# Bench grinder for 150 mm wheels

**Who needs it and why**
- Home workshops and small repair shops, to sharpen drills and chisels and to take burrs off parts.
- They want a coarse and a fine wheel ready at once. Their benches are often badly lit.

**Goals**
- Light falls on the work at both wheels whenever they turn.
- The owner changes a wheel with hand tools while the motor stays shut.

**Targets**
- 30,000 a year.
- Shop price about 15,000 yen, so a works cost near 6,000 yen with tooling.
- At most 450 mm along the bench with everything fitted, and at most 10 kg without the cord.
- Rim speed of a new wheel at least 20 m/s on 50 and 60 Hz, and never above the wheels' marked 33 m/s.
- Keeps turning against 5 N of drag at one rim, on at most 300 W.
- Does not restart by itself after a power cut.
- Work pressed down with 100 N in front of the middle of a wheel is carried safely.
- Clear eye protection at each wheel moves aside and stays where it is left. Its support takes a 70 N push at the end of its travel.

**Safety limits**
- At most 90° of rim open, and at most 65° of that above the shaft's level.
- The work's support can be set 1 to 3 mm from the wheel, and the opening's upper edge within 6 mm, over at least 10 mm of radial wear.
- Each wheel is clamped over at least 50 mm diameter.
- The pieces of a burst wheel are held.

**Fits and surroundings**
- Wheels 150 × 16 mm, bore 12.7 mm.
- Single-phase 100 V outlets to JIS C 8303 with two blades; earth on a separate lead.
- M8 bench bolts.
- Indoors, in abrasive dust.

---

## What the wheels ask of the motor

A 150 mm wheel on a two-pole motor runs at about 2,850 rpm on 50 Hz and 3,450 rpm on 60 Hz. The rim then moves at π × 0.15 × 47.5 = 22.4 m/s and 27.1 m/s, inside the 20 to 33 m/s window. Four poles would halve this.

A drag of 5 N at 27.1 m/s takes 135 W. A shaded-pole motor at about 30% efficiency gives 90 W from the permitted 300 W. A run-capacitor motor at about 60% gives 150 W from 250 W, so I take that.

## Choices that shape the machine

| Question | Taken | Alternative | Why it loses |
|---|---|---|---|
| Drive | Both wheels on the motor's shaft | Belt to a separate spindle | Second shaft, two more bearings, pulleys and a belt guard, against the cost aim |
| Body | Die-cast aluminium | Cast iron | About 2.6 times the mass at equal walls; stator, rotor and wheels already take 4.4 of the 10 kg |
| Stop for the inner flange | Loose collar against the bearing | Step on the shaft | The step offers only 46 mm² |
| Light | Fixed lamp in a hood on each guard | Lamps on flexible necks | Two necks to buy, and they shake |

The 450 mm limit leaves 225 mm a side. A shield 116 mm wide, centred on its wheel, puts the wheel at most 167 mm from the middle. I set it at 143 mm, which keeps the shaft's overhang short.

## Motor body and bench lugs

One housing section, 102 mm long, reaches from just above the bench to the crowned top. It holds a stator 96 mm across and 60 mm long. Two end bells carry the bearings and enter the housing by spigots, so one boring operation lines up stator and rotor. The air gap is 0.35 mm.

On its rubber feet alone the grinder would tip sideways. A 100 N load on a rest acts 73 mm outside the feet's outer edge: 7,300 Nmm, against 99 N × 70 mm = 6,930 Nmm from its weight. Each bell therefore has a slotted lug for an M8 bolt, 88 mm from the middle. The lugs stand 1.5 mm clear until the bolts squeeze the feet. Their soles are milled, so they then lie flat.

## Clamping a wheel without crushing anything

The M12 nut is tightened to 20 Nm, which pulls 20 / (0.2 × 0.012) = 8.3 kN. A step from the 14.9 mm shaft to the flange's 12.8 mm hole would carry this at 182 MPa, over three quarters of the flange's 235 MPa yield. The collar has 165 mm², so it sees 50 MPa. It passes the pull through the bearing's inner ring to the shaft's shoulder.

The flanges are 52 mm across and dished, so they grip on their outer ring. At 4 mm thick they would collapse near 10 kN by estimate, and an owner's spanner easily passes 20 Nm. They are therefore 6 mm thick, good for about 10 × (6/4)² = 22 kN, at the price of 0.13 kg. The left nut has a left-hand thread, so both nuts tend to tighten.

The shaft has no lock. Holding it by the other wheel's rim against the nut's 20 Nm takes 20 / 0.075 = 267 N, too much for a hand, so each shaft end has a socket for a 6 mm hexagon key. An M12 set screw has the same size, and it leaves 1.5 mm under the thread's root. A long key is to come in the box, though the parts list lacks it yet: gripped 120 mm from the shaft, it takes 20 / 0.12 = 167 N.

## Guarding a wheel that wears

Guard and cover are drawn from 1.6 mm steel. The opening runs from 59° above the shaft's level to 29 mm below it. That bares 82° of a new rim, and 87° at 124 mm diameter.

A wheel of 620 g holds about 114 J at full speed, so the cover needs firm fixings. The guard's 1.6 mm edge cannot take an M5 thread, so the cover is screwed to three posts inside it. They are necked to 5 mm beside the wheel, which leaves 2.5 mm. Their 7 mm heads let the wheel slide out with 1.5 mm to spare.

Rest and spark deflector slide inward by 13 mm from a 2 mm gap at a new wheel. The rest runs on two plain pins 44 mm apart and is locked by a knob. With the rest fully out, the front pin takes 100 × (1 + 66.5/44) = 251 N. The load stands 20.5 mm outside the middle of the rest's 3 mm leg: 2,050 Nmm on a section of 24 × 3 mm, or 57 MPa.

## Shields and lamps

Each shield turns at the tip of an arm, and the arm turns on the guard. Clamped faces hold both. A peg in an arc ends the arm's swing after 68°. With 70 N at 117.5 mm and the peg at 12 mm, the peg takes 685 N, or 18 MPa in shear.

The lamp holder sits in a clear window that also closes the hood from below. The window is screwed at its foot and at its nose, because the wheels shake it at up to 57.5 Hz.

## Materials and processes at 30,000 a year

| Pieces | Material | Process | What it asks of the shape |
|---|---|---|---|
| Housing, end bells | Aluminium A380 | Die cast, machined, painted | Draft, even walls, stock on seats and soles |
| Shaft | Steel C45 | Turned, sockets broached, ground | Shoulders, lead-ins, pilot holes |
| Collars | Steel S235 tube | Sawn, ends ground | Plain bore, square ends |
| Flanges | Steel S235 | Blanked, dished, zinc plated | Shallow dish |
| Guards, covers | Steel DC01 | Drawn, trimmed, pierced, powder coated | Round corners, holes after drawing |
| Rests; deflectors | Steel S235; DC01 | Blanked, bent | Holes away from bends |
| Cover posts, shield bolts | Steel C10C | Cold headed, threads rolled; posts then turned | Sizes close to the wire's |
| Arms, frames, knobs | PA6-GF30 | Injection moulded | Draft, cored lumps |
| Hoods, cable covers | PA6-GF30 V0 | Injection moulded | Even walls |
| Lamp windows | PC V0 | Injection moulded | A slide for the holder's hole |
| Switch panel | PC-ABS V0 | Injection moulded | Flat plate, drafted ribs |
| Shield panes | PC sheet | Steel-rule die | Flat outline |
| Cable plate; bottom plate | DC01; aluminium 5052 | Blanked | Flat |
| Feet; label | NBR; PET film | Pressed in a mould; die cut | Hollow; flat |

The cost aim settles the shared pieces. One hood, window, pane, collar and knob of each kind serves both sides, and one flange serves four places.

The main bought parts are the wound stator, cage rotor, sealed 6202 bearings, wheels, capacitor, fuse, cord, E12 holders with 1.5 W LED bulbs, and fasteners. The switch has a no-volt release.

## Building it from the middle outward

1. Shrink the stator into the housing and fit its set screw. Shrink the rotor on the shaft, add the bearings and pass it through from the left.
2. Fit both bells, with a wave washer behind the right bearing, and four through bolts.
3. Fit the cable plate, switch panel, base with capacitor, and feet.
4. Build posts, deflector, arm and rest on each guard, then screw the guards to the bells.
5. Add window, lamp, hood and cable cover.
6. Fit collar, flange, wheel, flange, nut and cover on each side, then the shields.

## Check against the brief

| Target | Verdict |
|---|---|
| Two grits ready, 150 × 16 × 12.7 wheels | Met: 36 and 60 grit, on 12.67 mm seats |
| Light at both wheels | Lamps are fed from the switch's inlet tabs on both poles, the live one behind the fuse; fed from its outlet, they would go out while the wheels coast. They burn as long as the plug is in, so only a power cut, a pulled plug or a blown fuse leaves coasting wheels dark. That is still a miss, and open: the lamps need a store of charge, or the buyer must be asked to allow the gap, and no answer is in yet; brightness to be tested |
| Wheel change, motor shut | The motor stays shut: three screws, cover, nut, outer flange. A key in the shaft's end holds it against the nut's 20 Nm with 167 N at the hand, to be tested |
| Cost | Not costed; shared pieces, sheet guards and tube collars serve it, but parts, labour and tooling have to be added up against the 6,000 yen before release |
| 450 mm length | Met: 402 mm over the shields, 372 mm over the covers |
| 10 kg | Missed: estimated 10.1 kg, with a bottom plate of aluminium that saves 0.11 kg against steel; I keep the 1.6 mm guards and covers rather than thin them. Walls half a millimetre thinner on housing and end bells, some 0.15 m² in all, have to be worked out for another 0.2 kg. The model below still lacks them, and it can't be released before they are in it. That makes 9.9 kg, too near the limit to trust before a machine is weighed |
| Rim speed 20 to 33 m/s | Met with new wheels: 22.4 and 27.1 m/s; a wheel worn to 124 mm falls to 18.5 m/s on 50 Hz |
| 5 N drag on 300 W | Rated 250 W, plus 3 W for lamps; drag to be tested |
| No restart | Met by the switch |
| 100 N on the work | Leg bends at 57 MPa, against a yield of 235 MPa; pins, guard sheet and knob to be tested |
| Shields stay put; 70 N on support | Peg calculated at 18 MPa in shear; its pressure on the guard's edge, and the hold and wear of the clamped faces, to be tested |
| Opening 90°, 65° above | Met: 87° at worst, 59° |
| Gaps over 10 mm wear | Met: 13 mm, at a 2 mm gap |
| Clamped over 50 mm | Met: 52 mm |
| Burst wheel held | To be tested |
| JIS C 8303 outlet, separate earth, M8 bolts | Met: two blades 12.7 mm apart, an earth lead with its own clip, 9 mm slots |
| Abrasive dust | Sealed bearings and shut housing; to be tested |

Weak spots, the first still open, the others accepted:
- The flanges are estimated to collapse near 22 kN, at 22 × 0.2 × 12 = 53 Nm on the nut, but the shaft yields before them. At 20 Nm the 9.4 mm groove behind its thread bears 8,300 / 69.4 = 120 MPa of pull and, from about half the torque, 61 MPa of twist. Together that is √(120² + 3 × 61²) = 160 MPa, against some 305 MPa for normalised C45. So 20 × 305 / 160 = 38 Nm on the nut is a limit to keep, yet an owner's spanner can pass it. The shaft must get a stronger steel, such as C45 quenched and tempered, before release, and then a test.
- Play on the pins lets the rest's edge at the wheel rock by 0.3 mm each way.
- The shield must be swung clear and its arm lowered before the deflector's screw can be reached.
- The shields reach 15 mm past the covers at each end.
- There is no brake, so the wheels coast after switch-off.

design.py (build123d, millimetres) builds the pieces and their assembly, and ends with product, the parts list, where each made piece names the folder of its shop programs. Its other words: bodies: what moves as one, the first standing still; joins: how the copies of a body hold; joints: a tree, each at 0 in the pose drawn; holds_by: the pair that keeps a setting, or hand, or load; stops: copies that meet at the end of a range; cables: drawn only; order: each copy with the way it comes from, and how far; show: about six seconds of the product at work; carries: the load of its use; yearly: how many are made in a year; spec: the ratings, loads, sizes and flows of such a product. Part 1 of 2:

FILE: design.py
"""Bench grinder, 150 mm, with two lamp hoods. The operator stands at +y, so "left" is +x.

Pieces that follow the shaft are drawn with Z along it, X toward the operator and Y up."""
from functools import cache
from math import atan, cos, degrees, radians, sin, tan

from build123d import *


AXIS_H = 137
UP = (Align.CENTER, Align.CENTER, Align.MIN)
DOWN = (Align.CENTER, Align.CENTER, Align.MAX)

# Housing
HOUSING_L, HALF_DEPTH, FLOOR, WALL, CORE_DRAFT = 102, 67, -131, 2.5, 1.4
REAR_KNEE, CREASE, TOP_R = -6, (-45, 74.5), 330
FRONT_TOP, FRONT_R = 53, 50  # front wall
BOLT_R, BOLT_ANGLES = 54, (45, 135, 225, 315)
BOLT_SLOT, RIB_DEPTH = 8, 6
LABEL, LABEL_R, LABEL_Y, LABEL_T = (90, 39), 1.5, -26, 0.2
DIMPLE_D, DIMPLE_DEPTH, DIMPLE_GRID, DIMPLE_Y = 6, 1, (85, 31), -76.5
CABLE_Y, CABLE_PLATE, CABLE_PLATE_R, CABLE_PLATE_T, CABLE_WINDOW, CABLE_SCREWS = -75, (93, 22), 8, 1.5, (62, 17), 76
BUSH_PITCH, CORD_D, LAMP_CORD_D = 22, 7, 5.5
BUSH_HOLE, BUSH_FLATS = 12.7, 11.5  # double-D hole for a 1/2 in strain relief bush or fuse holder
SWITCH_Y, PANEL, PANEL_T, SWITCH_WINDOW, PANEL_SCREWS = -85, (90, 40), 2, (62, 28), 76
SWITCH_HOLE, SWITCH_X, SWITCH_L, FUSE_X, FUSE_L = (30, 22), -12, 40, 19, 30  # cut-out for a 30 x 22 rocker

# End bells
CORNER_H, STEP_ROOT, STEP_R, BELL_H, BELL_WALL = 6, 11, 67, 24, 3
NECK_R, NECK_END_R, NECK_H = 41, 35, 67
RECESS_D, RECESS_FLOOR = 13, 15.5
SPIGOT_PLAY, SPIGOT_H, POCKET_FLOOR, SHAFT_HOLE = 0.05, 6, 62, 22
GUARD_SCREW_R, GUARD_SCREW_ANGLES = 27, (90, 210, 330)
SHELF_Y, SHELF_T, FOOT_X, FOOT_Z = -128, 7, 52, 11
EARTH, EARTH_Z = (-25, -85), 11
BENCH_LUG_L, BENCH_LUG_W, BENCH_LUG_H, BENCH_LUG_T, GUSSET_T = 24, 30, 25, 7, 4  # one at each end, midway between the feet
BENCH_LIFT, BENCH_BOLT_Z, BENCH_SLOT = 1.5, 37, 9  # M8 bench bolts squeeze the feet by this lift
SOLE_Y, SOLE_STOCK = BENCH_LIFT - AXIS_H, 1  # the lug's drafted sole is milled level, so that it lies flat on the bench

# Motor and shaft
STATOR_D, STATOR_TIGHT, STATOR_BORE, STACK, AIR_GAP, ROTOR_BORE = 96, 0.1, 54, 60, 0.35, 19.5
STOP_BORE, LEAD_IN = 94, 1  # the housing's bore steps down behind the stator; 30 degree lead-ins
SET_SCREW_L = 5  # M4, keeps the stator when the housing is hot
BEARING_BORE, BEARING_D, BEARING_W, WAVE_GAP = 15, 35, 11, 1.5  # 6202
SHAFT_D, CORE_D, APPROACH_D = 21, 19.53, 19.3  # the rotor's shoulder, its seat and the way to it
JOURNAL_D, NECK_D, ARBOR_D, RELIEF_D, THREAD_D, PITCH = 15.01, 14.9, 12.67, 9.4, 12, 1.75
ARBOR_END, RELIEF_END, SHAFT_END, JOURNAL_L = 156, 159.5, 172, 12
KEY, KEY_DEPTH, KEY_DRILL, KEY_MOUTH = 6, 5, 6.1, 7.6  # a hexagon key in the shaft's end holds it while the nut is turned
COLLAR_D, COLLAR_WALL = 21, 2.9  # between bearing and inner flange
WHEEL_D, WHEEL_W, WHEEL_BORE, WHEEL_X, BLOTTER = 150, 16, 12.7, 143, 0.5
FLANGE_D, FLANGE_T, FLANGE_DISH, FLANGE_HOLE = 52, 6, 2, 12.8

# Guards and covers
GUARD_R, GUARD_W, GUARD_T, SEAT_R, SEAT_DEPTH = 87.5, 37, 1.6, 37.5, 6
OPEN_ANGLE, OPEN_FLOOR, OPEN_R = 59, -29, 45.5
COVER_T, COVER_SCREW_R, COVER_SCREW_ANGLES = 1.6, 80, (71, 198, 328)
LIP_H, LIP_R, LIP_PLAY = 3.5, 0.8, 0.5  # the cover's lip laps over the guard's band
LIP_END_Y = 69  # above this the lip is trimmed away, and the hood stands on the band in its place
COVER_SEAM = 0.3  # the cover seats on its posts, this far off the guard's trimmed rim
GUARD_CORNER = 2 * GUARD_T  # restruck, so that the posts and their nuts stand on flat sheet
POST_D, POST_NECK, POST_FOOT, POST_HEAD, POST_STUD, POST_HOLE = 7, 5, 6, 8, 8, 5.2  # the neck passes 2.5 from a new wheel
POST_THREAD, POST_DRILL = 7.2, (4.2, 8.5)  # M5 for the cover's screw
CLINCH_HOLE, TOOTHED_T = 6.4, 0.6  # M5 self-clinching nuts and toothed washers
STEP_D, STEP_H, DOME_R, DOME_H = 75, 9, 29, 23
ARROW_R, ARROW_FROM, ARROW_TO, ARROW_W, ARROW_H = 73, 112, 88, 4.5, 0.6
DUCT_FROM, DUCT_TO, DUCT_W, DUCT_T, DUCT_SCREW_ANGLES, DUCT_SCREW_Z = 134, 211, 27, 1.6, (140, 205), 10
DUCT_GRIP = 0.4  # the cover squeezes the lamp cable against the guard

# Lamp hoods
HOOD_CENTRE, HOOD_R, HOOD_HALF, HOOD_EDGE, HOOD_WALL, HOOD_DRAFT = (25.5, 62), 84, 18.5, 11, 2, 1.5
HOOD_CHEEK, HOOD_NOSE = (52.5, 86), (94, 108)
WELL_X, WELL_Z, WELL_D, WELL_FLOOR = 3, 10.5, 7.6, 90
VENT_X, VENT, NOTCH_X, NOTCH_W = (49, 54.5), (14, 2.5), -53, 7
WINDOW_Y, WINDOW_T, WINDOW_PLAY, WINDOW_SCREW_X, WINDOW_FOOT_Y = 110, 2, 0.4, 14.5, 89
WINDOW_WALL, WINDOW_DRAFT, BRACE, BRACE_T, BRACE_Z = 2.3, 0.6, (30, 22), 1.5, 11  # two ribs brace the holder's wall to the shelf
NOSE_SCREW_X, NOSE_BOSS_D, NOSE_PILOT = 82, 7, (2.8, 10)  # the window's nose is screwed to a boss in the hood
HOLDER_X, HOLDER_D, HOLDER_GRIP, HOLDER_TAIL, HOLDER_SEAT_D = 23, 18, 1.8, 10, 15  # snap-in E12 holder

# Deflectors and rests
DEFLECTOR_T, TONGUE, TONGUE_L, DEFLECTOR_LEG, DEFLECTOR_W = 1.5, (77, 98), 36, (58, 114), 26
WEAR, SLOT_W = 13, 5.5  # rest and deflector follow a wheel down to 124 mm
DEFLECTOR_OUT, DEFLECTOR_BASE = 2, 12  # base: from its clamp screw to the top cover post, whose stud guides it
REST_T, REST_BACK, REST_FRONT, REST_L = 3, 77, 104, 47
REST_Y, REST_STUD, REST_OUT, REST_LEG_X, REST_LEG_W = -62, 44, 6, 88, 24
GUIDE_X, GUIDE_D, GUIDE_PLAY = (-14, 30), 6, 0.2  # two plain studs keep the rest from rocking

# Eye shields
PIVOT, ARM_L, ARM_SAG, ARM_W, ARM_T, ARM_OFF = (-4, 70), 117.5, 18.5, 12.5, 12, 8
ARM_RAISED, ARM_DROPPED, PEG_R, PEG_ANGLE, PEG_D, PEG_PLAY = 42, -26, 12, -32, 7, 0.3
SHIELD, SHIELD_Y, RIM_W, RIM_Z, RIM_H, PANE_T = (116, 96), 55, 4.5, 8, 6, 2
PLATE_EDGE, PANE_SCREW, LUG_R, LUG_W = 31, (19, 22), 7.5, 10
HINGE_D, HINGE_HEAD, HINGE_SEAT, HINGE_L = 7, (11, 2.5), 9.5, 30  # the shield turns on the bolt's round shank
HINGE_NIP = 1  # the round shank ends this far short of the arm, so that the head clamps the lug
SQUARE, SQUARE_L = 5, 11  # the bolt's square stands in the arm, so that the shield cannot turn the knob
STOP_RIB = (5, 10.5)  # how far it stands over the arm, and from the hinge
SHIELD_HANGING, SHIELD_FLIPPED = -84.5, 83
KNOB_D, KNOB_H, KNOB_RIBS = 14, 11, 18
REST_KNOB_D, REST_KNOB_H, WING_Z = 26, 14, 2
INSERT_D, KNOB_INSERT_L, REST_INSERT_L = 6, 8, 10  # moulded-in M5 brass inserts
SPRING_T = 0.5  # DIN 137 spring washers, pressed flat

# Underside
PLATE_PLAY, PLATE_T, FOOT_D, FOOT_WEB = 0.4, 1.2, 18, 2
CAPACITOR_AT, BLOCK_AT, BLOCK_PITCH, PLATE_EARTH, SLEEVE_D = (0, 0), (0, -30), 20, (35, 0), 6

BELL_X = HOUSING_L / 2
GUARD_X = BELL_X + NECK_H + SEAT_DEPTH
COVER_X = GUARD_X + GUARD_W + COVER_SEAM
COVER_R = GUARD_R + LIP_PLAY + COVER_T
POST_L = COVER_X - GUARD_X - GUARD_T
BEARING_X = BELL_X + POCKET_FLOOR - BEARING_W
FLANGE_X = WHEEL_X - WHEEL_W / 2 - BLOTTER - FLANGE_T - FLANGE_DISH
COLLAR_L = FLANGE_X - BEARING_X - BEARING_W
SEAT_BORE = {1: STATOR_D, -1: STOP_BORE}
POCKET_DEPTH = {1: POCKET_FLOOR, -1: POCKET_FLOOR + WAVE_GAP}
POCKET_MOUTH = POCKET_FLOOR - BEARING_W - 2
LEAD_R = LEAD_IN * tan(radians(30))
TIP_ANGLE = 2 * degrees(atan(2 * ARM_SAG / ARM_L))
SHIELD_STOP = SHIELD_HANGING - ARM_RAISED
ARM_FACE = GUARD_X - ARM_OFF - ARM_T
LUG_X = GUARD_X - ARM_OFF - WHEEL_X
HINGE_SHANK = HINGE_SEAT - HINGE_NIP
LAMP_Y = WINDOW_Y + HOLDER_D / 2 + 0.5
PLATE_Z = AXIS_H + SHELF_Y - PLATE_T
FOOT_GRID = (2 * (BELL_X + FOOT_Z), 2 * FOOT_X)
BASE_SCREWS = [CAPACITOR_AT, *[(BLOCK_AT[0] + side * BLOCK_PITCH / 2, BLOCK_AT[1]) for side in (1, -1)]]


def polar(r, angle, about=(0, 0)):
    return about[0] + r * cos(radians(angle)), about[1] + r * sin(radians(angle))


def level(y):
    """A level sketch plane at height y that looks up; its x is X and its y is -Z."""
    return Plane((0, y, 0), x_dir=(1, 0, 0), z_dir=(0, 1, 0))


def wall_plane(side, y):
    """A sketch plane on the housing's front (1) or rear (-1) wall that looks out; its x lies along the shaft."""
    return Plane((side * HALF_DEPTH, y, 0), x_dir=(0, 0, -side), z_dir=(side, 0, 0))


def turned(points):
    with BuildPart() as p:
        with BuildSketch(Plane.XZ):
            with BuildLine():
                Polyline(points, close=True)
            make_face()
        revolve(axis=Axis.Z)
    return p.part


def dished(points, radii, t):
    """A round pressing: its lower face runs outward through the points, with a radius at each corner."""
    with BuildPart() as p:
        with BuildSketch(Plane.XZ):
            with BuildLine():
                FilletPolyline(points, radius=radii)
                offset(amount=t, side=Side.LEFT)
            make_face()
        revolve(axis=Axis.Z)
    return p.part


def body_outline(inset=0, floor=FLOOR):
    """Section of the housing and the bells' rims."""
    with BuildSketch() as s:
        with BuildLine():
            Polyline((HALF_DEPTH, FRONT_TOP), (HALF_DEPTH, floor), (-HALF_DEPTH, floor), (-HALF_DEPTH, REAR_KNEE))
            TangentArc((-HALF_DEPTH, REAR_KNEE), CREASE, tangent=(0, 1))
            RadiusArc(CREASE, (HALF_DEPTH, FRONT_TOP), TOP_R)
        make_face()
        fillet(s.vertices().sort_by_distance((HALF_DEPTH, FRONT_TOP))[0], FRONT_R)
        if inset:
            offset(amount=-inset)
            fillet(s.vertices().sort_by_distance(CREASE)[0], 3)
    return s.sketch


def drafted(face, z0, z1, draft):
    """The face stood from z0 to z1, narrowing by the draft."""
    body = Solid.extrude_taper(face if face.normal_at().Z > 0 else -face, (0, 0, abs(z1 - z0)), draft)
    return Pos(0, 0, z0) * (body if (body.center().Z > 0) == (z1 > z0) else body.mirror(Plane.XY))


def bolt_slots(width):
    with BuildSketch() as s:
        for angle in BOLT_ANGLES:
            with Locations(polar(BOLT_R - 10, angle)):
                SlotCenterToCenter(20, width, rotation=angle)
    return s.sketch


@cache
def housing_cores():
    """The rooms between the stator ring, its four webs and the walls, from the middle to one end."""
    with BuildSketch() as rooms:
        add(body_outline(WALL, FLOOR - 10))
        Circle(STATOR_D / 2 + WALL + 0.5, mode=Mode.SUBTRACT)
        add(bolt_slots(BOLT_SLOT + 2 * WALL), mode=Mode.SUBTRACT)
        for angle in BOLT_ANGLES:
            with Locations(polar(BOLT_R, angle)):
                Rectangle(40, WALL, angle, (Align.MIN, Align.CENTER), mode=Mode.SUBTRACT)
        with Locations((-HALF_DEPTH, CABLE_Y), (HALF_DEPTH, SWITCH_Y)):  # ribs that give the plates' screws their thread
            Rectangle(2 * RIB_DEPTH, 7, mode=Mode.SUBTRACT)
    return [drafted(Face(face.outer_wire().offset_2d(-2).offset_2d(2)), BELL_X, 0, CORE_DRAFT) for face in rooms.faces()]


def stator_bore():
    """Bored from the left up to the stator's shoulder, with a lead-in at each mouth."""
    left, right = SEAT_BORE[1] / 2, SEAT_BORE[-1] / 2
    return turned([(0, BELL_X), (left + LEAD_R, BELL_X), (left, BELL_X - LEAD_IN), (left, -STACK / 2),
                   (right, -STACK / 2), (right, LEAD_IN - BELL_X), (right + LEAD_R, -BELL_X), (0, -BELL_X)])


@cache
def make_housing():
    with BuildPart() as p:
        extrude(body_outline(), BELL_X, dir=(0, 0, 1))
        add(housing_cores(), mode=Mode.SUBTRACT)
        add([drafted(face, BELL_X, 0, CORE_DRAFT) for face in bolt_slots(BOLT_SLOT).faces()], mode=Mode.SUBTRACT)
        mirror(about=Plane.XY)
        add(stator_bore(), mode=Mode.SUBTRACT)
        with Locations(level(-STATOR_D / 2)):
            Cylinder(2, 2 * SET_SCREW_L, mode=Mode.SUBTRACT)  # M4
        with BuildSketch(wall_plane(-1, CABLE_Y)):
            SlotOverall(*CABLE_WINDOW)
            with GridLocations(CABLE_SCREWS, 0, 2, 1):
                Circle(2)  # M4
        extrude(amount=-RIB_DEPTH - 2, mode=Mode.SUBTRACT)
        with BuildSketch(wall_plane(1, SWITCH_Y)):
            RectangleRounded(*SWITCH_WINDOW, 3)
            with GridLocations(PANEL_SCREWS, 0, 2, 1):
                Circle(2)  # M4
        extrude(amount=-RIB_DEPTH - 2, mode=Mode.SUBTRACT)
        with Locations(wall_plane(-1, DIMPLE_Y)), GridLocations(*DIMPLE_GRID, 2, 2):
            Cone(DIMPLE_D / 2 - 0.5, DIMPLE_D / 2, DIMPLE_DEPTH, align=DOWN, mode=Mode.SUBTRACT)
    return p.part


def bell_step(inset):
    """What is taken from the upper half of a bell to leave the round step and the sloping corner."""
    with BuildPart() as p:
        with BuildSketch(Plane.XZ):
            Polygon((STEP_R + 1.5 - inset, STEP_ROOT - inset), (90, CORNER_H - inset), (90, BELL_H + 1),
                    (STEP_R - 2.5 - inset, BELL_H + 1), (STEP_R + 0.3 - inset, BELL_H - 1.8), align=None)
        revolve(axis=Axis.Z, revolution_arc=180)
    return p.part


@cache
def bell_room():
    """The inside of a bell, open toward the housing and the bench."""
    top, end = BELL_H - BELL_WALL, NECK_H - BELL_WALL
    with BuildPart() as p:
        add(drafted(body_outline(BELL_WALL, FLOOR - 10).face(), 0, top, 2))
        add(bell_step(BELL_WALL - 0.5), mode=Mode.SUBTRACT)
        with Locations((0, 0, top)):
            Cone(NECK_R - BELL_WALL, NECK_END_R - BELL_WALL, end - top, align=UP)
        add(turned([(0, end), (0, POCKET_MOUTH), (21, POCKET_MOUTH), (21.7, end)]), mode=Mode.SUBTRACT)
        with BuildSketch() as bosses:
            with PolarLocations(GUARD_SCREW_R, 3, GUARD_SCREW_ANGLES[0]):
                Rectangle(15, 10)
        add([drafted(face, end, end - 8, 3) for face in bosses.faces()], mode=Mode.SUBTRACT)
        with Locations((*EARTH, top)):
            Cone(4.5, 5, top - EARTH_Z, align=DOWN, mode=Mode.SUBTRACT)
    return p.part


def bell_fittings(side):
    """Spigot ring with a gap for the leads, bolt bosses, and the shelves that carry the feet."""
    top, r = BELL_H - BELL_WALL, (SEAT_BORE[side] - SPIGOT_PLAY) / 2
    with BuildPart() as p:
        add(turned([(r - 2.2, -SPIGOT_H), (r - LEAD_R, -SPIGOT_H), (r, LEAD_IN - SPIGOT_H), (r, 0), (r + 0.4, 0), (r + 1.1, top + 1), (r - 3.1, top + 1)]))
        with BuildSketch(level(-r - 5)):
            Polygon((-12, SPIGOT_H + 1), (-10, -12), (10, -12), (12, SPIGOT_H + 1), align=None)
        extrude(amount=15, mode=Mode.SUBTRACT)
        with BuildSketch() as bosses:
            with PolarLocations(BOLT_R, 4, BOLT_ANGLES[0]):
                Circle(7)
                Rectangle(8, 14, align=(Align.MAX, Align.CENTER))
        add([drafted(face, top + 1, 0, 2) for face in bosses.faces()])
        with PolarLocations(BOLT_R, 4, BOLT_ANGLES[0]):
            add(turned([(0, RECESS_FLOOR - 4), (6.7, RECESS_FLOOR - 4), (8.5, RECESS_FLOOR - 2.5), (8.8, top + 1), (0, top + 1)]))
        with BuildSketch() as shelves:
            with Locations((0, SHELF_Y + SHELF_T / 2 + 0.3)), GridLocations(2 * FOOT_X + 7, 0, 2, 1):
                Rectangle(20, SHELF_T)
        add([drafted(face, top + 1, FOOT_Z - 7, 1.5) for face in shelves.faces()])
        with Locations((0, SHELF_Y, FOOT_Z - 5)), GridLocations(2 * FOOT_X, 0, 2, 1):
            Box(7, 2, top + 6 - FOOT_Z, align=(Align.CENTER, Align.MIN, Align.MIN))
    return p.part


def bench_lug():
    """A slotted sole between two gussets, as cast; it stands clear of the bench until it is bolted down."""
    sole, tip = SOLE_Y, BELL_H + BENCH_LUG_L
    with BuildPart() as p:
        with BuildSketch() as channel:
            with Locations((0, sole - SOLE_STOCK)):
                Rectangle(BENCH_LUG_W, BENCH_LUG_H + SOLE_STOCK, align=(Align.CENTER, Align.MIN))
            with Locations((0, sole + BENCH_LUG_T)):
                Rectangle(BENCH_LUG_W - 2 * GUSSET_T, BENCH_LUG_H, align=(Align.CENTER, Align.MIN), mode=Mode.SUBTRACT)
        add(drafted(channel.face(), BELL_H - BELL_WALL, tip, 1.5))
        split(bisect_by=Plane((0, sole + BENCH_LUG_T + 1, tip), z_dir=(0, BENCH_LUG_L, BENCH_LUG_H - BENCH_LUG_T - 3)), keep=Keep.BOTTOM)
        with BuildSketch(level(sole - SOLE_STOCK)):
            half = BENCH_SLOT / 2
            Polygon((-half, -BENCH_BOLT_Z), (-half - 0.5, -tip - 1), (half + 0.5, -tip - 1), (half, -BENCH_BOLT_Z), align=None)
            with Locations((0, -BENCH_BOLT_Z)):
                Circle(half)
        extrude(amount=SOLE_STOCK + BENCH_LUG_T + 1, mode=Mode.SUBTRACT)
    return p.part

def end_bell(side):
    """Its rim is machined and closes on the housing. The right one has the smaller spigot, and a deeper pocket for the wave washer."""
    pocket = BEARING_D / 2
    with BuildPart() as p:
        add(drafted(body_outline().face(), 0, BELL_H, 2))
        fillet(p.edges().group_by(Axis.Z)[-1].filter_by(lambda e: e.center().Y > FLOOR + 5), 2)
        add(bell_step(0), mode=Mode.SUBTRACT)
        with Locations((0, 0, BELL_H)):
            Cone(NECK_R, NECK_END_R, NECK_H - BELL_H, align=UP)
        fillet(p.edges().filter_by(GeomType.CIRCLE).filter_by(lambda e: abs(e.radius - NECK_R) < 0.01), 2)
        add(bench_lug())
        split(bisect_by=level(SOLE_Y))
        add(bell_room(), mode=Mode.SUBTRACT)
        add(bell_fittings(side))
        with PolarLocations(BOLT_R, 4, BOLT_ANGLES[0]):
            Cone(3.4, 2.8, RECESS_FLOOR, align=UP, mode=Mode.SUBTRACT)
            add(bolt_recess(), mode=Mode.SUBTRACT)
        add(turned([(0, POCKET_MOUTH), (pocket + LEAD_R, POCKET_MOUTH), (pocket, POCKET_MOUTH + LEAD_IN), (pocket, POCKET_DEPTH[side]), (0, POCKET_DEPTH[side])]), mode=Mode.SUBTRACT)
        with Locations((0, 0, POCKET_FLOOR)):
            Cone(14, 13.7, 2, align=UP, mode=Mode.SUBTRACT)
            Cone(SHAFT_HOLE / 2 + 0.4, SHAFT_HOLE / 2, NECK_H - POCKET_FLOOR, align=UP, mode=Mode.SUBTRACT)
        with Locations((0, 0, NECK_H)), PolarLocations(GUARD_SCREW_R, 3, GUARD_SCREW_ANGLES[0]):
            Cylinder(2.5, 12, align=DOWN, mode=Mode.SUBTRACT)  # M5
        with Locations((*EARTH, EARTH_Z)):
            Cylinder(2, 10, align=UP, mode=Mode.SUBTRACT)  # M4
        with Locations(level(SHELF_Y)), Locations((FOOT_X, -FOOT_Z), (-FOOT_X, -FOOT_Z)):
            Cylinder(2, SHELF_T + 1, align=UP, mode=Mode.SUBTRACT)  # M4
    return p.part


def bolt_recess():
    return turned([(0, RECESS_FLOOR), (RECESS_D / 2 - 0.5, RECESS_FLOOR), (RECESS_D / 2 + 0.1, BELL_H + 1), (0, BELL_H + 1)])


def make_left_bell():
    return end_bell(1)

def make_right_bell():
    return mirror(end_bell(-1), Plane.XY)


def shaft_end(side):
    """Radius and distance from the middle of one end's corners, from the tip inward. The rotor goes on from the left."""
    thread, relief, arbor, neck, journal, approach, core = (d / 2 for d in (THREAD_D, RELIEF_D, ARBOR_D, NECK_D, JOURNAL_D, APPROACH_D, CORE_D))
    middle = [(approach, BEARING_X), (approach, STACK / 2 + 2), (core, STACK / 2)] if side > 0 else [(SHAFT_D / 2, BEARING_X), (SHAFT_D / 2, STACK / 2), (core, STACK / 2)]
    return [(relief, SHAFT_END), (thread, SHAFT_END - thread + relief), (thread, RELIEF_END), (relief, RELIEF_END), (relief, ARBOR_END),
            (arbor - LEAD_R, ARBOR_END), (arbor, ARBOR_END - LEAD_IN), (arbor, FLANGE_X - 1), (neck, FLANGE_X - 1),
            (neck, BEARING_X + JOURNAL_L + 1), (journal, BEARING_X + JOURNAL_L), (journal, BEARING_X), *middle]


def key_socket():
    """Opens at z = 0: a broached hexagon over its pilot hole, with a countersink that also centres the shaft for grinding."""
    r, mouth, floor = KEY_DRILL / 2, KEY_MOUTH / 2, -KEY_DEPTH - 1.5
    with BuildPart() as p:
        with BuildSketch():
            RegularPolygon(KEY / 2, 6, major_radius=False)
        extrude(amount=-KEY_DEPTH)
        add(turned([(0, 0), (mouth, 0), (r, (r - mouth) / tan(radians(30))), (r, floor), (0, floor - r * tan(radians(31)))]))
    return p.part


def make_shaft():
    with BuildPart() as p:
        add(turned([(0, SHAFT_END), *shaft_end(1), *[(r, -z) for r, z in shaft_end(-1)[::-1]], (0, -SHAFT_END)]))
        for turn in (0, 180):
            add(Rot(turn, 0, 0) * Pos(0, 0, SHAFT_END) * key_socket(), mode=Mode.SUBTRACT)
    return p.part


def make_collar():
    """Backs the inner flange squarely, and passes the nut's pull through the bearing's inner ring to the shaft's shoulder."""
    with BuildPart() as p:
        Cylinder(COLLAR_D / 2, COLLAR_L, align=UP)
        Hole(COLLAR_D / 2 - COLLAR_WALL)
    return p.part


def flange_sheet(r=FLANGE_D / 2):
    return dished([(0, FLANGE_DISH), (12, FLANGE_DISH), (19, 0), (r, 0)], [6, 9], FLANGE_T)


def make_flange():
    with BuildPart() as p:
        add(flange_sheet())
        Cylinder(FLANGE_HOLE / 2, 20, mode=Mode.SUBTRACT)
    return p.part


def opening():
    """The gap in guard and cover through which the wheel is used."""
    with BuildSketch() as s:
        Polygon((0, 0), (0, OPEN_FLOOR), (120, OPEN_FLOOR), (120, 100), polar(120, OPEN_ANGLE), align=None)
        Circle(OPEN_R, mode=Mode.SUBTRACT)
    return s.sketch


GUARD_SECTION, GUARD_RADII = [(0, -SEAT_DEPTH), (SEAT_R, -SEAT_DEPTH), (SEAT_R + SEAT_DEPTH, 0), (GUARD_R, 0)], [3 * GUARD_T, 2 * GUARD_T, GUARD_CORNER]


def peg_slot():
    """Arc in the guard that limits the shield arm's swing."""
    short = degrees(PEG_PLAY / PEG_R) - 0.2
    with BuildSketch() as s:
        SlotArc(Edge.make_circle(PEG_R, Plane(origin=PIVOT), ARM_DROPPED + PEG_ANGLE + short, ARM_RAISED + PEG_ANGLE - short), PEG_D + 2 * PEG_PLAY)
    return s.sketch


TOP_SCREW, *LOWER_SCREWS = COVER_SCREWS = [polar(COVER_SCREW_R, a) for a in COVER_SCREW_ANGLES]
DEFLECTOR_CLAMP = polar(-DEFLECTOR_BASE, OPEN_ANGLE, TOP_SCREW)
GUIDES = [(x, REST_Y) for x in GUIDE_X]
# Holes in the guard's side (diameter, place) and in its band (diameter, a point on the band, direction).
GUARD_HOLES = [(SHAFT_HOLE + 2, (0, 0)), (8.7, PIVOT), (5, (REST_STUD, REST_Y)), *[(GUIDE_D, place) for place in GUIDES], (CLINCH_HOLE, DEFLECTOR_CLAMP),
               *[(POST_HOLE, place) for place in COVER_SCREWS], *[(5.5, polar(GUARD_SCREW_R, a)) for a in GUARD_SCREW_ANGLES]]
BAND_HOLES = [*[(2.7, (*polar(GUARD_R, a), WHEEL_X - GUARD_X + z), (*polar(1, a), 0)) for a in DUCT_SCREW_ANGLES for z in (DUCT_SCREW_Z, -DUCT_SCREW_Z)],
              *[(2.7, (x, GUARD_R - 1, WHEEL_X - GUARD_X + z), (0, 1, 0)) for x, z in ((WELL_X, WELL_Z), (WELL_X, -WELL_Z), (WINDOW_SCREW_X, 0))]]


@cache
def make_left_guard():
    with BuildPart() as p:
        add(dished([*GUARD_SECTION, (GUARD_R, GUARD_W)], GUARD_RADII, GUARD_T))
        extrude(opening(), GUARD_W + 1, both=True, mode=Mode.SUBTRACT)
        with BuildSketch():
            add(peg_slot())
            for d, place in GUARD_HOLES:
                with Locations(place):
                    Circle(d / 2)
        extrude(amount=SEAT_DEPTH + 1, both=True, mode=Mode.SUBTRACT)
        for d, place, way in BAND_HOLES:
            with Locations(Plane(place, z_dir=way)):
                Cylinder(d / 2, 6, mode=Mode.SUBTRACT)
    return p.part


def make_right_guard():
    return mirror(make_left_guard(), Plane.XY)


def post_outline():
    """Radius and height of the post's corners above the guard, from its head down."""
    end, neck = POST_D / 2, POST_NECK / 2
    cone = (end - neck) / tan(radians(30))
    return [(end, POST_L), (end, POST_L - POST_HEAD), (neck, POST_L - POST_HEAD - cone), (neck, POST_FOOT + cone), (end, POST_FOOT), (end, 0)]


def make_cover_post():
    """Its foot stands on the guard at z = 0, and the cover is screwed down on its head."""
    with BuildPart() as p:
        add(turned([(0, POST_L), *post_outline(), (0, 0)]))
        Cylinder(2.5, POST_STUD, align=DOWN)  # M5
        with Locations((0, 0, POST_L)):
            Cylinder(POST_DRILL[0] / 2, POST_DRILL[1], align=DOWN, mode=Mode.SUBTRACT)
            Cylinder(2.5, POST_THREAD, align=DOWN, mode=Mode.SUBTRACT)  # M5
    return p.part


def cover_sheet(lip=LIP_H, beyond=(), radii=()):
    """Flat sheet with a lip, a step over the flange, a dome over the nut and an arrow for the wheel's way; untrimmed, it goes on beyond the lip."""
    step, r = STEP_D / 2, GUARD_R + LIP_PLAY
    with BuildPart() as p:
        add(dished([(0, DOME_H), (15, DOME_H), (DOME_R, STEP_H), (step - 0.5, STEP_H), (step + 4, 0), (r, 0), (r, -lip), *beyond], [32, 5, 3, 4.5, LIP_R, *radii], COVER_T))
        with BuildSketch() as arrow:
            SlotArc(Edge.make_circle(ARROW_R, start_angle=ARROW_TO + 6, end_angle=ARROW_FROM), ARROW_W)
            Polygon(polar(ARROW_R, ARROW_TO), polar(ARROW_R + ARROW_W + 1, ARROW_TO + 8), polar(ARROW_R - ARROW_W - 1, ARROW_TO + 8), align=None)
        extrude(amount=COVER_T + ARROW_H)
        extrude(arrow.sketch, ARROW_H, mode=Mode.SUBTRACT)
    return p.part


@cache
def make_left_cover():
    with BuildPart() as p:
        add(cover_sheet())
        with BuildSketch():
            add(opening())
            with Locations(COVER_SCREWS):
                Circle(2.75)
        extrude(amount=STEP_H, both=True, mode=Mode.SUBTRACT)
        with Locations((0, LIP_END_Y)):
            Box(2 * COVER_R, COVER_R, STEP_H, align=(Align.CENTER, Align.MIN, Align.MAX), mode=Mode.SUBTRACT)
    return p.part


def make_right_cover():
    return mirror(make_left_cover(), Plane.XY)


def duct_body(inset, arc):
    """The cable cover's outer (inset 0) or inner form, swept through an arc about X."""
    hump, base = LAMP_CORD_D / 2 + 0.3 + DUCT_T - inset, GUARD_R + DUCT_T - inset
    top = GUARD_R + LAMP_CORD_D - DUCT_GRIP + DUCT_T - inset
    with BuildPart() as p:
        with BuildSketch(Plane.XZ) as s:
            Polygon((60, -DUCT_W / 2 - inset), (base, -DUCT_W / 2 - inset), (base, -hump - 0.5), (top, -hump + 0.1), (top, hump - 0.1),
                    (base, hump + 0.5), (base, DUCT_W / 2 + inset), (60, DUCT_W / 2 + inset), align=None)
            fillet(s.vertices().group_by(Axis.X)[-1], hump - 0.5)
        revolve(axis=Axis.Z, revolution_arc=arc)
    return Rot(0, 0, -arc / 2) * p.part


DUCT_MID = (DUCT_FROM + DUCT_TO) / 2


@cache
def make_cable_cover():
    with BuildPart() as p:
        add(duct_body(0, DUCT_TO - DUCT_FROM))
        add(duct_body(DUCT_T, 120), mode=Mode.SUBTRACT)
        with BuildSketch(Plane.YZ):
            with Locations([(polar(GUARD_R + DUCT_T / 2, a - DUCT_MID)[1], z) for a in DUCT_SCREW_ANGLES for z in (DUCT_SCREW_Z, -DUCT_SCREW_Z)]):
                Circle(2)
        extrude(amount=2 * GUARD_R, mode=Mode.SUBTRACT)
    return p.part


@cache
def hood_body(inset):
    """The hood is cut from a disc with crowned sides and round edges."""
    r, half = HOOD_R - inset, HOOD_HALF - inset
    edge = half - r * tan(radians(HOOD_DRAFT))
    with BuildPart() as p:
        with BuildSketch(Plane.XZ) as s:
            Polygon((0, -half), (r, -edge), (r, edge), (0, half), align=None)
            fillet(s.vertices().group_by(Axis.X)[-1], HOOD_EDGE - inset)
        revolve(axis=Axis.Z)
    return Pos(HOOD_CENTRE) * Rot(0, 0, -90) * p.part


def under_lamp():
    """The guard's band, on which hood and window stand."""
    return Rot(0, 0, -90) * turned([(0, -60), (GUARD_R, -60), (GUARD_R, 60), (0, 60)])


def under_hood():
    """All that lies below the hood's rim."""
    with BuildPart() as p:
        with BuildSketch():
            Polygon((-150, -100), (150, -100), (150, HOOD_NOSE[1]), HOOD_NOSE, HOOD_CHEEK, polar(GUARD_R - 5, OPEN_ANGLE + 1), (-150, HOOD_CENTRE[1] - 5), align=None)
        extrude(amount=60, both=True)
        add(under_lamp())
    return p.part


@cache
def hood_room():
    """The inside of the hood, round its screw wells and the boss for the window."""
    with BuildPart() as p:
        add(hood_body(HOOD_WALL))
        with Locations(level(GUARD_R - 1)), Locations((WELL_X, WELL_Z), (WELL_X, -WELL_Z)):
            Cone(WELL_D / 2 + 1.6, WELL_D / 2 + 3, 65, align=UP, mode=Mode.SUBTRACT)
        with Locations(level(WINDOW_Y)), Locations((NOSE_SCREW_X, 0)):
            Cone(NOSE_BOSS_D / 2, NOSE_BOSS_D / 2 + 0.3, 20, align=UP, mode=Mode.SUBTRACT)
    return p.part


def hood_openings():
    """Screw wells, the boss's pilot hole, vent slots and the cable notch."""
    with BuildPart() as p:
        with Locations(level(WELL_FLOOR)), Locations((WELL_X, WELL_Z), (WELL_X, -WELL_Z)):
            Cone(WELL_D / 2, WELL_D / 2 + 1.4, 65, align=UP)
            Cylinder(1.9, 5, align=DOWN)
        with Locations(level(WINDOW_Y)), Locations((NOSE_SCREW_X, 0)):
            Cylinder(NOSE_PILOT[0] / 2, NOSE_PILOT[1], align=UP)
        with BuildSketch(level(LAMP_Y + 15)):
            with Locations([(x, 0) for x in VENT_X]):
                SlotOverall(*VENT, rotation=90)
        extrude(amount=20)
        with BuildSketch(level(HOOD_CENTRE[1])):
            with Locations((NOTCH_X - 10, 0)):
                SlotOverall(20, NOTCH_W)
        extrude(amount=40, taper=-0.6)
    return p.part


@cache
def make_hood():
    with BuildPart() as p:
        add(hood_body(0))
        add(hood_room(), mode=Mode.SUBTRACT)
        add(under_hood(), mode=Mode.SUBTRACT)
        split(bisect_by=Plane.YZ.offset(HOOD_NOSE[0] + 0.5), keep=Keep.BOTTOM)
        add(hood_openings(), mode=Mode.SUBTRACT)
    return p.part


# The holder lies flat on the drafted face of its wall.
HOLDER_PLANE = Plane(polar(LAMP_Y - WINDOW_Y, 90 + WINDOW_DRAFT, (HOLDER_X, WINDOW_Y)), x_dir=(0, 0, -1), z_dir=polar(1, WINDOW_DRAFT))


def window_braces():
    root = HOLDER_X - 1
    with BuildPart() as p:
        with BuildSketch(level(WINDOW_Y)):
            with Locations((root, BRACE_Z), (root, -BRACE_Z)):
                Rectangle(BRACE[0], BRACE_T, align=(Align.MIN, Align.CENTER))
        extrude(amount=BRACE[1], taper=WINDOW_DRAFT)
        split(bisect_by=Plane((root + BRACE[0], WINDOW_Y, 0), z_dir=(BRACE[1], BRACE[0], 0)), keep=Keep.BOTTOM)
    return p.part


@cache
def make_lamp_window():
    """Screwed to the guard and to the hood's nose, it carries the lamp holder in its wall and shuts the hood from below; with the hood off, the bulb stands free.."""
    under, back, low, high = WINDOW_Y - WINDOW_T, HOLDER_X - WINDOW_WALL, GUARD_R - 5, HOOD_CENTRE[1] + HOOD_R
    with BuildPart() as p:
        with BuildSketch():
            Polygon((back - 0.2, low), (HOLDER_X - 0.3, low), (HOLDER_X, under), (HOOD_NOSE[0], under), (HOOD_NOSE[0], WINDOW_Y),
                    (HOLDER_X, WINDOW_Y), (HOLDER_X - (high - WINDOW_Y) * tan(radians(WINDOW_DRAFT)), high), (back + 0.45, high), align=None)
        extrude(amount=HOOD_HALF, both=True)
        add(hood_body(HOOD_WALL + WINDOW_PLAY), mode=Mode.INTERSECT)
        add(window_braces())
        with BuildSketch(level(low)):
            with Locations((WINDOW_SCREW_X + 1.5, 0)):
                RectangleRounded(13, 11, 1)
            with Locations((WINDOW_SCREW_X, 0)):
                Circle(1.9, mode=Mode.SUBTRACT)
        extrude(amount=WINDOW_FOOT_Y - low, taper=1)
        add(under_lamp(), mode=Mode.SUBTRACT)
        extrude(HOLDER_PLANE * bush_hole(), -2 * HOLDER_GRIP, mode=Mode.SUBTRACT)
        with Locations(HOLDER_PLANE.offset(-HOLDER_GRIP)):  # an even seat for the holder's barbs
            Cylinder(HOLDER_SEAT_D / 2, 1, align=DOWN, mode=Mode.SUBTRACT)
        with Locations(level(under)), Locations((NOSE_SCREW_X, 0)):
            Cylinder(2, WINDOW_T, align=UP, mode=Mode.SUBTRACT)
    return p.part


def bent_flange(t, length, x0, x1):
    """A flange from x0 to x1, bent up at a radius of t from the edge y = 0 of a sheet that lies under z = 0."""
    with BuildPart() as p:
        with BuildSketch(Plane.YZ.offset(x0)):
            with BuildLine():
                CenterArc((0, t), t, 270, -90)
                Line((-t, t), (-t, length))
                Line((-t, length), (-2 * t, length))
                Line((-2 * t, length), (-2 * t, t))
                CenterArc((0, t), 2 * t, 180, 90)
                Line((0, -t), (0, 0))
            make_face()
        extrude(amount=x1 - x0, dir=(1, 0, 0))
        fillet(p.edges().filter_by(Axis.Y).group_by(Axis.Z)[-1], 2)
    return p.part


def slotted_leg(corners, slots):
    """A flat leg: its corners as (x, y, radius), and its slots as width and the middles of both ends."""
    with BuildSketch() as s:
        Polygon([c[:2] for c in corners], align=None)
        for x, y, r in corners:
            if r:
                fillet(s.vertices().sort_by_distance((x, y))[0], r)
        for width, start, end in slots:
            SlotCenterPoint((Vector(start) + Vector(end)) / 2, end, width, mode=Mode.SUBTRACT)
    return s.sketch


SLOT_PLAY = (SLOT_W - 5) / 2
DEFLECTOR_SCREW = polar(COVER_SCREW_R, COVER_SCREW_ANGLES[0] - OPEN_ANGLE)
DEFLECTOR_SLOTS = [(SLOT_W, *[(DEFLECTOR_SCREW[0] + x, DEFLECTOR_SCREW[1]) for x in (SLOT_PLAY - DEFLECTOR_OUT - DEFLECTOR_BASE, WEAR)])]
DEFLECTOR_CORNERS = [(DEFLECTOR_LEG[1], 0, 2), (DEFLECTOR_LEG[1], DEFLECTOR_W, 2), (TONGUE[0], DEFLECTOR_W - 4, 20), (DEFLECTOR_LEG[0], DEFLECTOR_W - 4, 2),
                     (DEFLECTOR_LEG[0], 12, 2), (DEFLECTOR_LEG[0] + 12, 0, 2)]
# The rest's leg is cranked round the lower cover nut
REST_SLOTS = [(GUIDE_D + GUIDE_PLAY, (first - REST_OUT + GUIDE_PLAY / 2, REST_Y), (last + WEAR, REST_Y)) for first, last in ((GUIDE_X[0], GUIDE_X[0]), (GUIDE_X[1], REST_STUD))]
REST_TAIL, REST_KNEE = GUIDE_X[0] - REST_OUT - 8, REST_LEG_X + REST_LEG_W
TAIL_TOP, TAIL_BOTTOM = REST_Y + REST_LEG_W / 2, REST_Y - REST_LEG_W / 2
REST_CORNERS = [(REST_BACK, -2 * REST_T, 0), (REST_BACK, -20, 4), (REST_LEG_X, -34, 4), (REST_LEG_X, TAIL_TOP, 4), (REST_TAIL, TAIL_TOP, 4), (REST_TAIL, TAIL_BOTTOM, 4),
                (REST_KNEE - 16, TAIL_BOTTOM, 4), (REST_KNEE, TAIL_BOTTOM + 16, 4), (REST_KNEE, -28, 4), (REST_FRONT, -16, 4), (REST_FRONT, -2 * REST_T, 0)]


@cache
def make_left_deflector():
    """X points outward along the upper edge of the guard's opening."""
    with BuildPart() as p:
        extrude(slotted_leg(DEFLECTOR_CORNERS, DEFLECTOR_SLOTS), DEFLECTOR_T, dir=(0, 0, -1))
        add(bent_flange(DEFLECTOR_T, TONGUE_L, *TONGUE))
    return p.part


def make_right_deflector():
    return mirror(make_left_deflector(), Plane.XY)


@cache
def make_left_rest():
    with BuildPart() as p:
        extrude(slotted_leg(REST_CORNERS, REST_SLOTS), REST_T, dir=(0, 0, -1))
        add(bent_flange(REST_T, REST_L, REST_BACK, REST_FRONT).mirror(Plane.XZ.offset(REST_T)))
    return p.part


def make_right_rest():
    return mirror(make_left_rest(), Plane.XY)


def arm_outline(width):
    with BuildSketch() as s:
        SlotArc(Edge.make_three_point_arc((0, 0), (ARM_L / 2, -ARM_SAG), (ARM_L, 0)), width)
    return s.sketch

@cache
def arm_pocket():
    """The channel in the arm's back, between its bosses, with cross ribs."""
    with BuildSketch() as s:
        add(arm_outline(ARM_W - 4.6))
        with Locations((0, 0), (ARM_L, 0), polar(PEG_R, PEG_ANGLE)):
            Circle(5.3, mode=Mode.SUBTRACT)
        with Locations((ARM_L / 2, 0)), GridLocations(25, 0, 3, 1):
            Rectangle(1.4, 60, mode=Mode.SUBTRACT)
    return [drafted(face, -ARM_OFF, -ARM_OFF - ARM_T + 2.5, 1) for face in s.faces() if face.area > 40]


@cache
def make_left_arm():
    """Its post stands on the guard at z = 0; the peg beside it, on a cored boss, runs in the guard's arc."""
    with BuildPart() as p:
        add(drafted(arm_outline(ARM_W).face(), -ARM_OFF, -ARM_OFF - ARM_T, 1))
        add(arm_pocket(), mode=Mode.SUBTRACT)
        Cone(ARM_W / 2 - 0.1, ARM_W / 2 - 0.3, ARM_OFF, align=DOWN)
        with BuildSketch() as web:
            with Locations(polar(PEG_R / 2, PEG_ANGLE)):
                Rectangle(PEG_R, 5.5, PEG_ANGLE)
        add(drafted(web.face(), -ARM_OFF, -0.5, 1))
        with Locations(polar(PEG_R, PEG_ANGLE)):
            add(turned([(0, -ARM_OFF), (4.8, -ARM_OFF), (4.5, -0.5), (PEG_D / 2, -0.5), (PEG_D / 2, GUARD_T + 0.5), (0, GUARD_T + 0.5)]))
            add(peg_core(), mode=Mode.SUBTRACT)
        Cone(3.2, 3.6, ARM_OFF + ARM_T, align=DOWN, mode=Mode.SUBTRACT)
        with BuildSketch() as square:
            with Locations((ARM_L, 0)):
                Rectangle(SQUARE + 0.4, SQUARE + 0.4, TIP_ANGLE)
        add(drafted(square.face(), -ARM_OFF, -ARM_OFF - ARM_T, 0.6), mode=Mode.SUBTRACT)
    return p.part


def peg_core():
    """Cores the peg's boss, and the arm between it and the post."""
    face = -ARM_OFF - ARM_T
    neck = turned([(0, face), (2.9, face), (2.6, -ARM_OFF - 1), (0, -ARM_OFF - 1)])
    return turned([(0, face), (3.4, face), (2.7, -3), (0, -3)]) + Pos(polar(-3.2, PEG_ANGLE)) * neck


def make_right_arm():
    return mirror(make_left_arm(), Plane.XY)


def oval(inset):
    with BuildSketch() as s:
        with Locations((0, SHIELD_Y)):
            Ellipse(SHIELD[0] / 2 - inset, SHIELD[1] / 2 - inset)
    return s.sketch


def oval_band(inset, z0, z1, draft=0.15):
    """An oval slab from z0, drawn in by the draft at z1."""
    return Solid.make_loft([Pos(0, 0, z) * oval(i).wire() for z, i in ((z0, inset), (z1, inset + draft))])


PANE_SCREWS = [(side * PANE_SCREW[0], PANE_SCREW[1]) for side in (1, -1)]
PLATE_UNDER = RIM_Z + RIM_H - 2.5


def hinge_room():
    """The bolt's hole in the lug, and the seat for its head."""
    r, head = HINGE_D / 2 + 0.1, HINGE_HEAD[0] / 2 + 0.2
    return Pos(LUG_X, 0, 0) * Rot(0, 90, 0) * turned([(0, 0), (r, 0), (r + 0.1, HINGE_SEAT), (head, HINGE_SEAT), (head + 0.1, LUG_W + 1), (0, LUG_W + 1)])

def stop_rib():
    """Lies on the arm's flank when the shield hangs, and keeps it from swinging on toward the wheel."""
    over, y = LUG_X - STOP_RIB[0], STOP_RIB[1]
    with BuildPart() as p:
        with BuildSketch() as s:
            Polygon((over, LUG_R + 0.3), (LUG_X + 0.3, LUG_R - 0.7), (LUG_X + 1.5, LUG_R - 0.7), (LUG_X + 1.5, y), (over, y), align=None)
        add(drafted(s.face(), PLATE_UNDER, 0, 0.8))
        extrude(Plane.YZ.offset(LUG_X) * Rot(0, 0, -SHIELD_STOP) * Pos(-ARM_L, 0) * arm_outline(ARM_W), ARM_T, both=True, mode=Mode.SUBTRACT)
    return p.part


def frame_lug():
    """Its flat side is clamped to the arm."""
    with BuildPart() as p:
        with BuildSketch(Plane.YZ.offset(LUG_X)):
            Circle(LUG_R - 0.3)
            Polygon((-LUG_R + 0.3, 0), (LUG_R - 0.3, 0), (LUG_R, PLATE_UNDER), (-LUG_R, PLATE_UNDER), align=None)
        extrude(amount=LUG_W + 1)
        split(bisect_by=Plane((LUG_X + LUG_W, 0, 0), z_dir=(1, 0, -tan(radians(0.6)))), keep=Keep.BOTTOM)
        add(hinge_room(), mode=Mode.SUBTRACT)
    return p.part


def lug_pocket():
    with BuildSketch() as s:
        with Locations((LUG_X + LUG_W / 2, 0)):
            RectangleRounded(LUG_W - 5, 2 * LUG_R - 5, 1)
    return drafted(s.face(), RIM_Z + RIM_H, LUG_R - 0.5, 1.5)


@cache
def make_left_frame():
    """X is the hinge's axis. The pane lies in a rebate on the side toward the machine."""
    top, seat = RIM_Z + RIM_H, RIM_Z + PANE_T
    with BuildPart() as p:
        add(oval_band(0, PLATE_UNDER, top, 0.6))
        add(oval_band(0, PLATE_UNDER, RIM_Z))
        add(oval_band(RIM_W, PLATE_UNDER, top + 1, -0.4), mode=Mode.SUBTRACT)
        add(oval_band(RIM_W, PLATE_UNDER, RIM_Z - 1, -0.2), mode=Mode.SUBTRACT)
        add(oval_band(2, seat, RIM_Z - 1, -0.1), mode=Mode.SUBTRACT)
        with BuildSketch(Plane.XY.offset(PLATE_UNDER)) as plate:
            with BuildLine():
                edge = ThreePointArc((-39, PLATE_EDGE - 9), (0, PLATE_EDGE), (39, PLATE_EDGE - 9))
                back = ThreePointArc(edge @ 1, (20, 7), (LUG_X + LUG_W + 5, 0))
                Polyline(back @ 1, (LUG_X + LUG_W + 0.5, -LUG_R), (LUG_X, -LUG_R), (LUG_X, LUG_R - 1), (LUG_X - STOP_RIB[0] - 0.3, LUG_R), edge @ 0)
            make_face()
        extrude(amount=top - PLATE_UNDER, dir=(0, 0, 1))
        add([frame_lug(), stop_rib()])
        add(lug_pocket(), mode=Mode.SUBTRACT)
        with Locations([(x, y, seat) for x, y in PANE_SCREWS]):
            Cone(4, 4.2, PLATE_UNDER - seat, align=UP)
            Cylinder(2, RIM_H, align=UP, mode=Mode.SUBTRACT)
    return p.part


def make_right_frame():
    return mirror(make_left_frame(), Plane.YZ)


def make_shield_bolt():
    """Head, round shank, square and M5 thread; the origin is under the head."""
    with BuildPart() as p:
        with Locations((0, 0, -HINGE_SHANK)):
            Box(SQUARE, SQUARE, SQUARE_L, align=DOWN)
        Cylinder(HINGE_D / 2, HINGE_L, align=DOWN, mode=Mode.INTERSECT)
        Cylinder(HINGE_D / 2, HINGE_SHANK, align=DOWN)
        Cylinder(2.5, HINGE_L, align=DOWN)  # M5
        Cylinder(HINGE_HEAD[0] / 2, HINGE_HEAD[1], align=UP)
        chamfer(p.edges().sort_by(Axis.Z)[-1], 1)
    return p.part


def make_pane():
    with BuildPart() as p:
        with BuildSketch():
            add(oval(2.4))
            with Locations(PANE_SCREWS):
                Circle(1.7, mode=Mode.SUBTRACT)
        extrude(amount=PANE_T)
    return p.part


def insert_room(length):
    """The insert's place in a knob, and room for the bolt's tip behind it."""
    return turned([(0, 0), (INSERT_D / 2, 0), (INSERT_D / 2, length), (2.5, length), (2.4, length + 1), (0, length + 1)])


@cache
def make_shield_knob():
    with BuildPart() as p:
        Cone(KNOB_D / 2, KNOB_D / 2 - 0.5, KNOB_H, align=UP)
        fillet(p.edges().sort_by(Axis.Z)[-1], 1)
        with PolarLocations(KNOB_D / 2, KNOB_RIBS), Locations((0, 0, 1.5)):
            Cone(0.6, 1, KNOB_H, align=UP, mode=Mode.SUBTRACT)
        add(insert_room(KNOB_INSERT_L), mode=Mode.SUBTRACT)
    return p.part


@cache
def make_rest_knob():
    """A wing knob round a brass insert."""
    with BuildPart() as p:
        add(turned([(0, 0), (5.9, 0), (6, WING_Z), (5.6, REST_KNOB_H), (0, REST_KNOB_H)]))
        with BuildSketch(Plane.XY.offset(WING_Z)):
            SlotOverall(REST_KNOB_D, 3.6)
        extrude(amount=REST_KNOB_H - 3, taper=1.5)
        add(insert_room(REST_INSERT_L), mode=Mode.SUBTRACT)
    return p.part


def bush_hole():
    with BuildSketch() as s:
        Circle(BUSH_HOLE / 2)
        Rectangle(2 * BUSH_HOLE, BUSH_FLATS, mode=Mode.INTERSECT)
    return s.sketch


def make_cable_plate():
    with BuildPart() as p:
        with BuildSketch():
            RectangleRounded(*CABLE_PLATE, CABLE_PLATE_R)
            with GridLocations(BUSH_PITCH, 0, 3, 1):
                add(bush_hole(), mode=Mode.SUBTRACT)
            with GridLocations(CABLE_SCREWS, 0, 2, 1):
                Circle(2.25, mode=Mode.SUBTRACT)
        extrude(amount=CABLE_PLATE_T)
    return p.part


def make_switch_panel():
    """Two ribs guard the rocker against knocks."""
    with BuildPart() as p:
        with BuildSketch():
            RectangleRounded(*PANEL, 6)
            with Locations((SWITCH_X, 0)):
                Rectangle(*SWITCH_HOLE, mode=Mode.SUBTRACT)
            with Locations((FUSE_X, 0)):
                add(bush_hole(), mode=Mode.SUBTRACT)
            with GridLocations(PANEL_SCREWS, 0, 2, 1):
                Circle(2.25, mode=Mode.SUBTRACT)
        extrude(amount=PANEL_T)
        with BuildSketch(Plane.XY.offset(PANEL_T)):
            with Locations((SWITCH_X, 0)), GridLocations(0, SWITCH_HOLE[1] + 9, 1, 2):
                SlotOverall(SWITCH_HOLE[0] + 4, 2)
        extrude(amount=5, taper=2)
    return p.part


def plate_corners():
    """Follows the drafted insides of housing and bells."""
    housing, bell, depth = HALF_DEPTH - WALL - PLATE_PLAY, HALF_DEPTH - BELL_WALL - PLATE_PLAY, BELL_H - BELL_WALL
    quarter = [(BELL_X + depth - PLATE_PLAY, bell - depth * tan(radians(2))), (BELL_X - PLATE_PLAY, bell), (BELL_X - 3, housing)]
    side = [*quarter, (0, housing - BELL_X * tan(radians(CORE_DRAFT))), *[(-x, y) for x, y in quarter[::-1]]]
    return side + [(-x, -y) for x, y in side]


def make_bottom_plate():
    with BuildPart() as p:
        with BuildSketch():
            Polygon(plate_corners(), align=None)
            with GridLocations(*FOOT_GRID, 2, 2):
                Circle(2.25, mode=Mode.SUBTRACT)
            with Locations(PLATE_EARTH):
                Circle(2.25, mode=Mode.SUBTRACT)
            with Locations(BASE_SCREWS):
                Circle(1.7, mode=Mode.SUBTRACT)
        extrude(amount=PLATE_T)
    return p.part


def make_foot():
    floor = PLATE_Z - FOOT_WEB
    return turned([(5, 0), (FOOT_D / 2 - 1, 0), (FOOT_D / 2, PLATE_Z), (SLEEVE_D / 2, PLATE_Z), (SLEEVE_D / 2, floor), (4.7, floor)])


def make_label():
    with BuildPart() as p:
        with BuildSketch():
            RectangleRounded(*LABEL, LABEL_R)
        extrude(amount=LABEL_T)
    return p.part


# Bought parts

def ring(bore, outside, height):
    """From z = 0 up, or down if the height is negative."""
    return turned([(bore / 2, 0), (outside / 2, 0), (outside / 2, height), (bore / 2, height)])
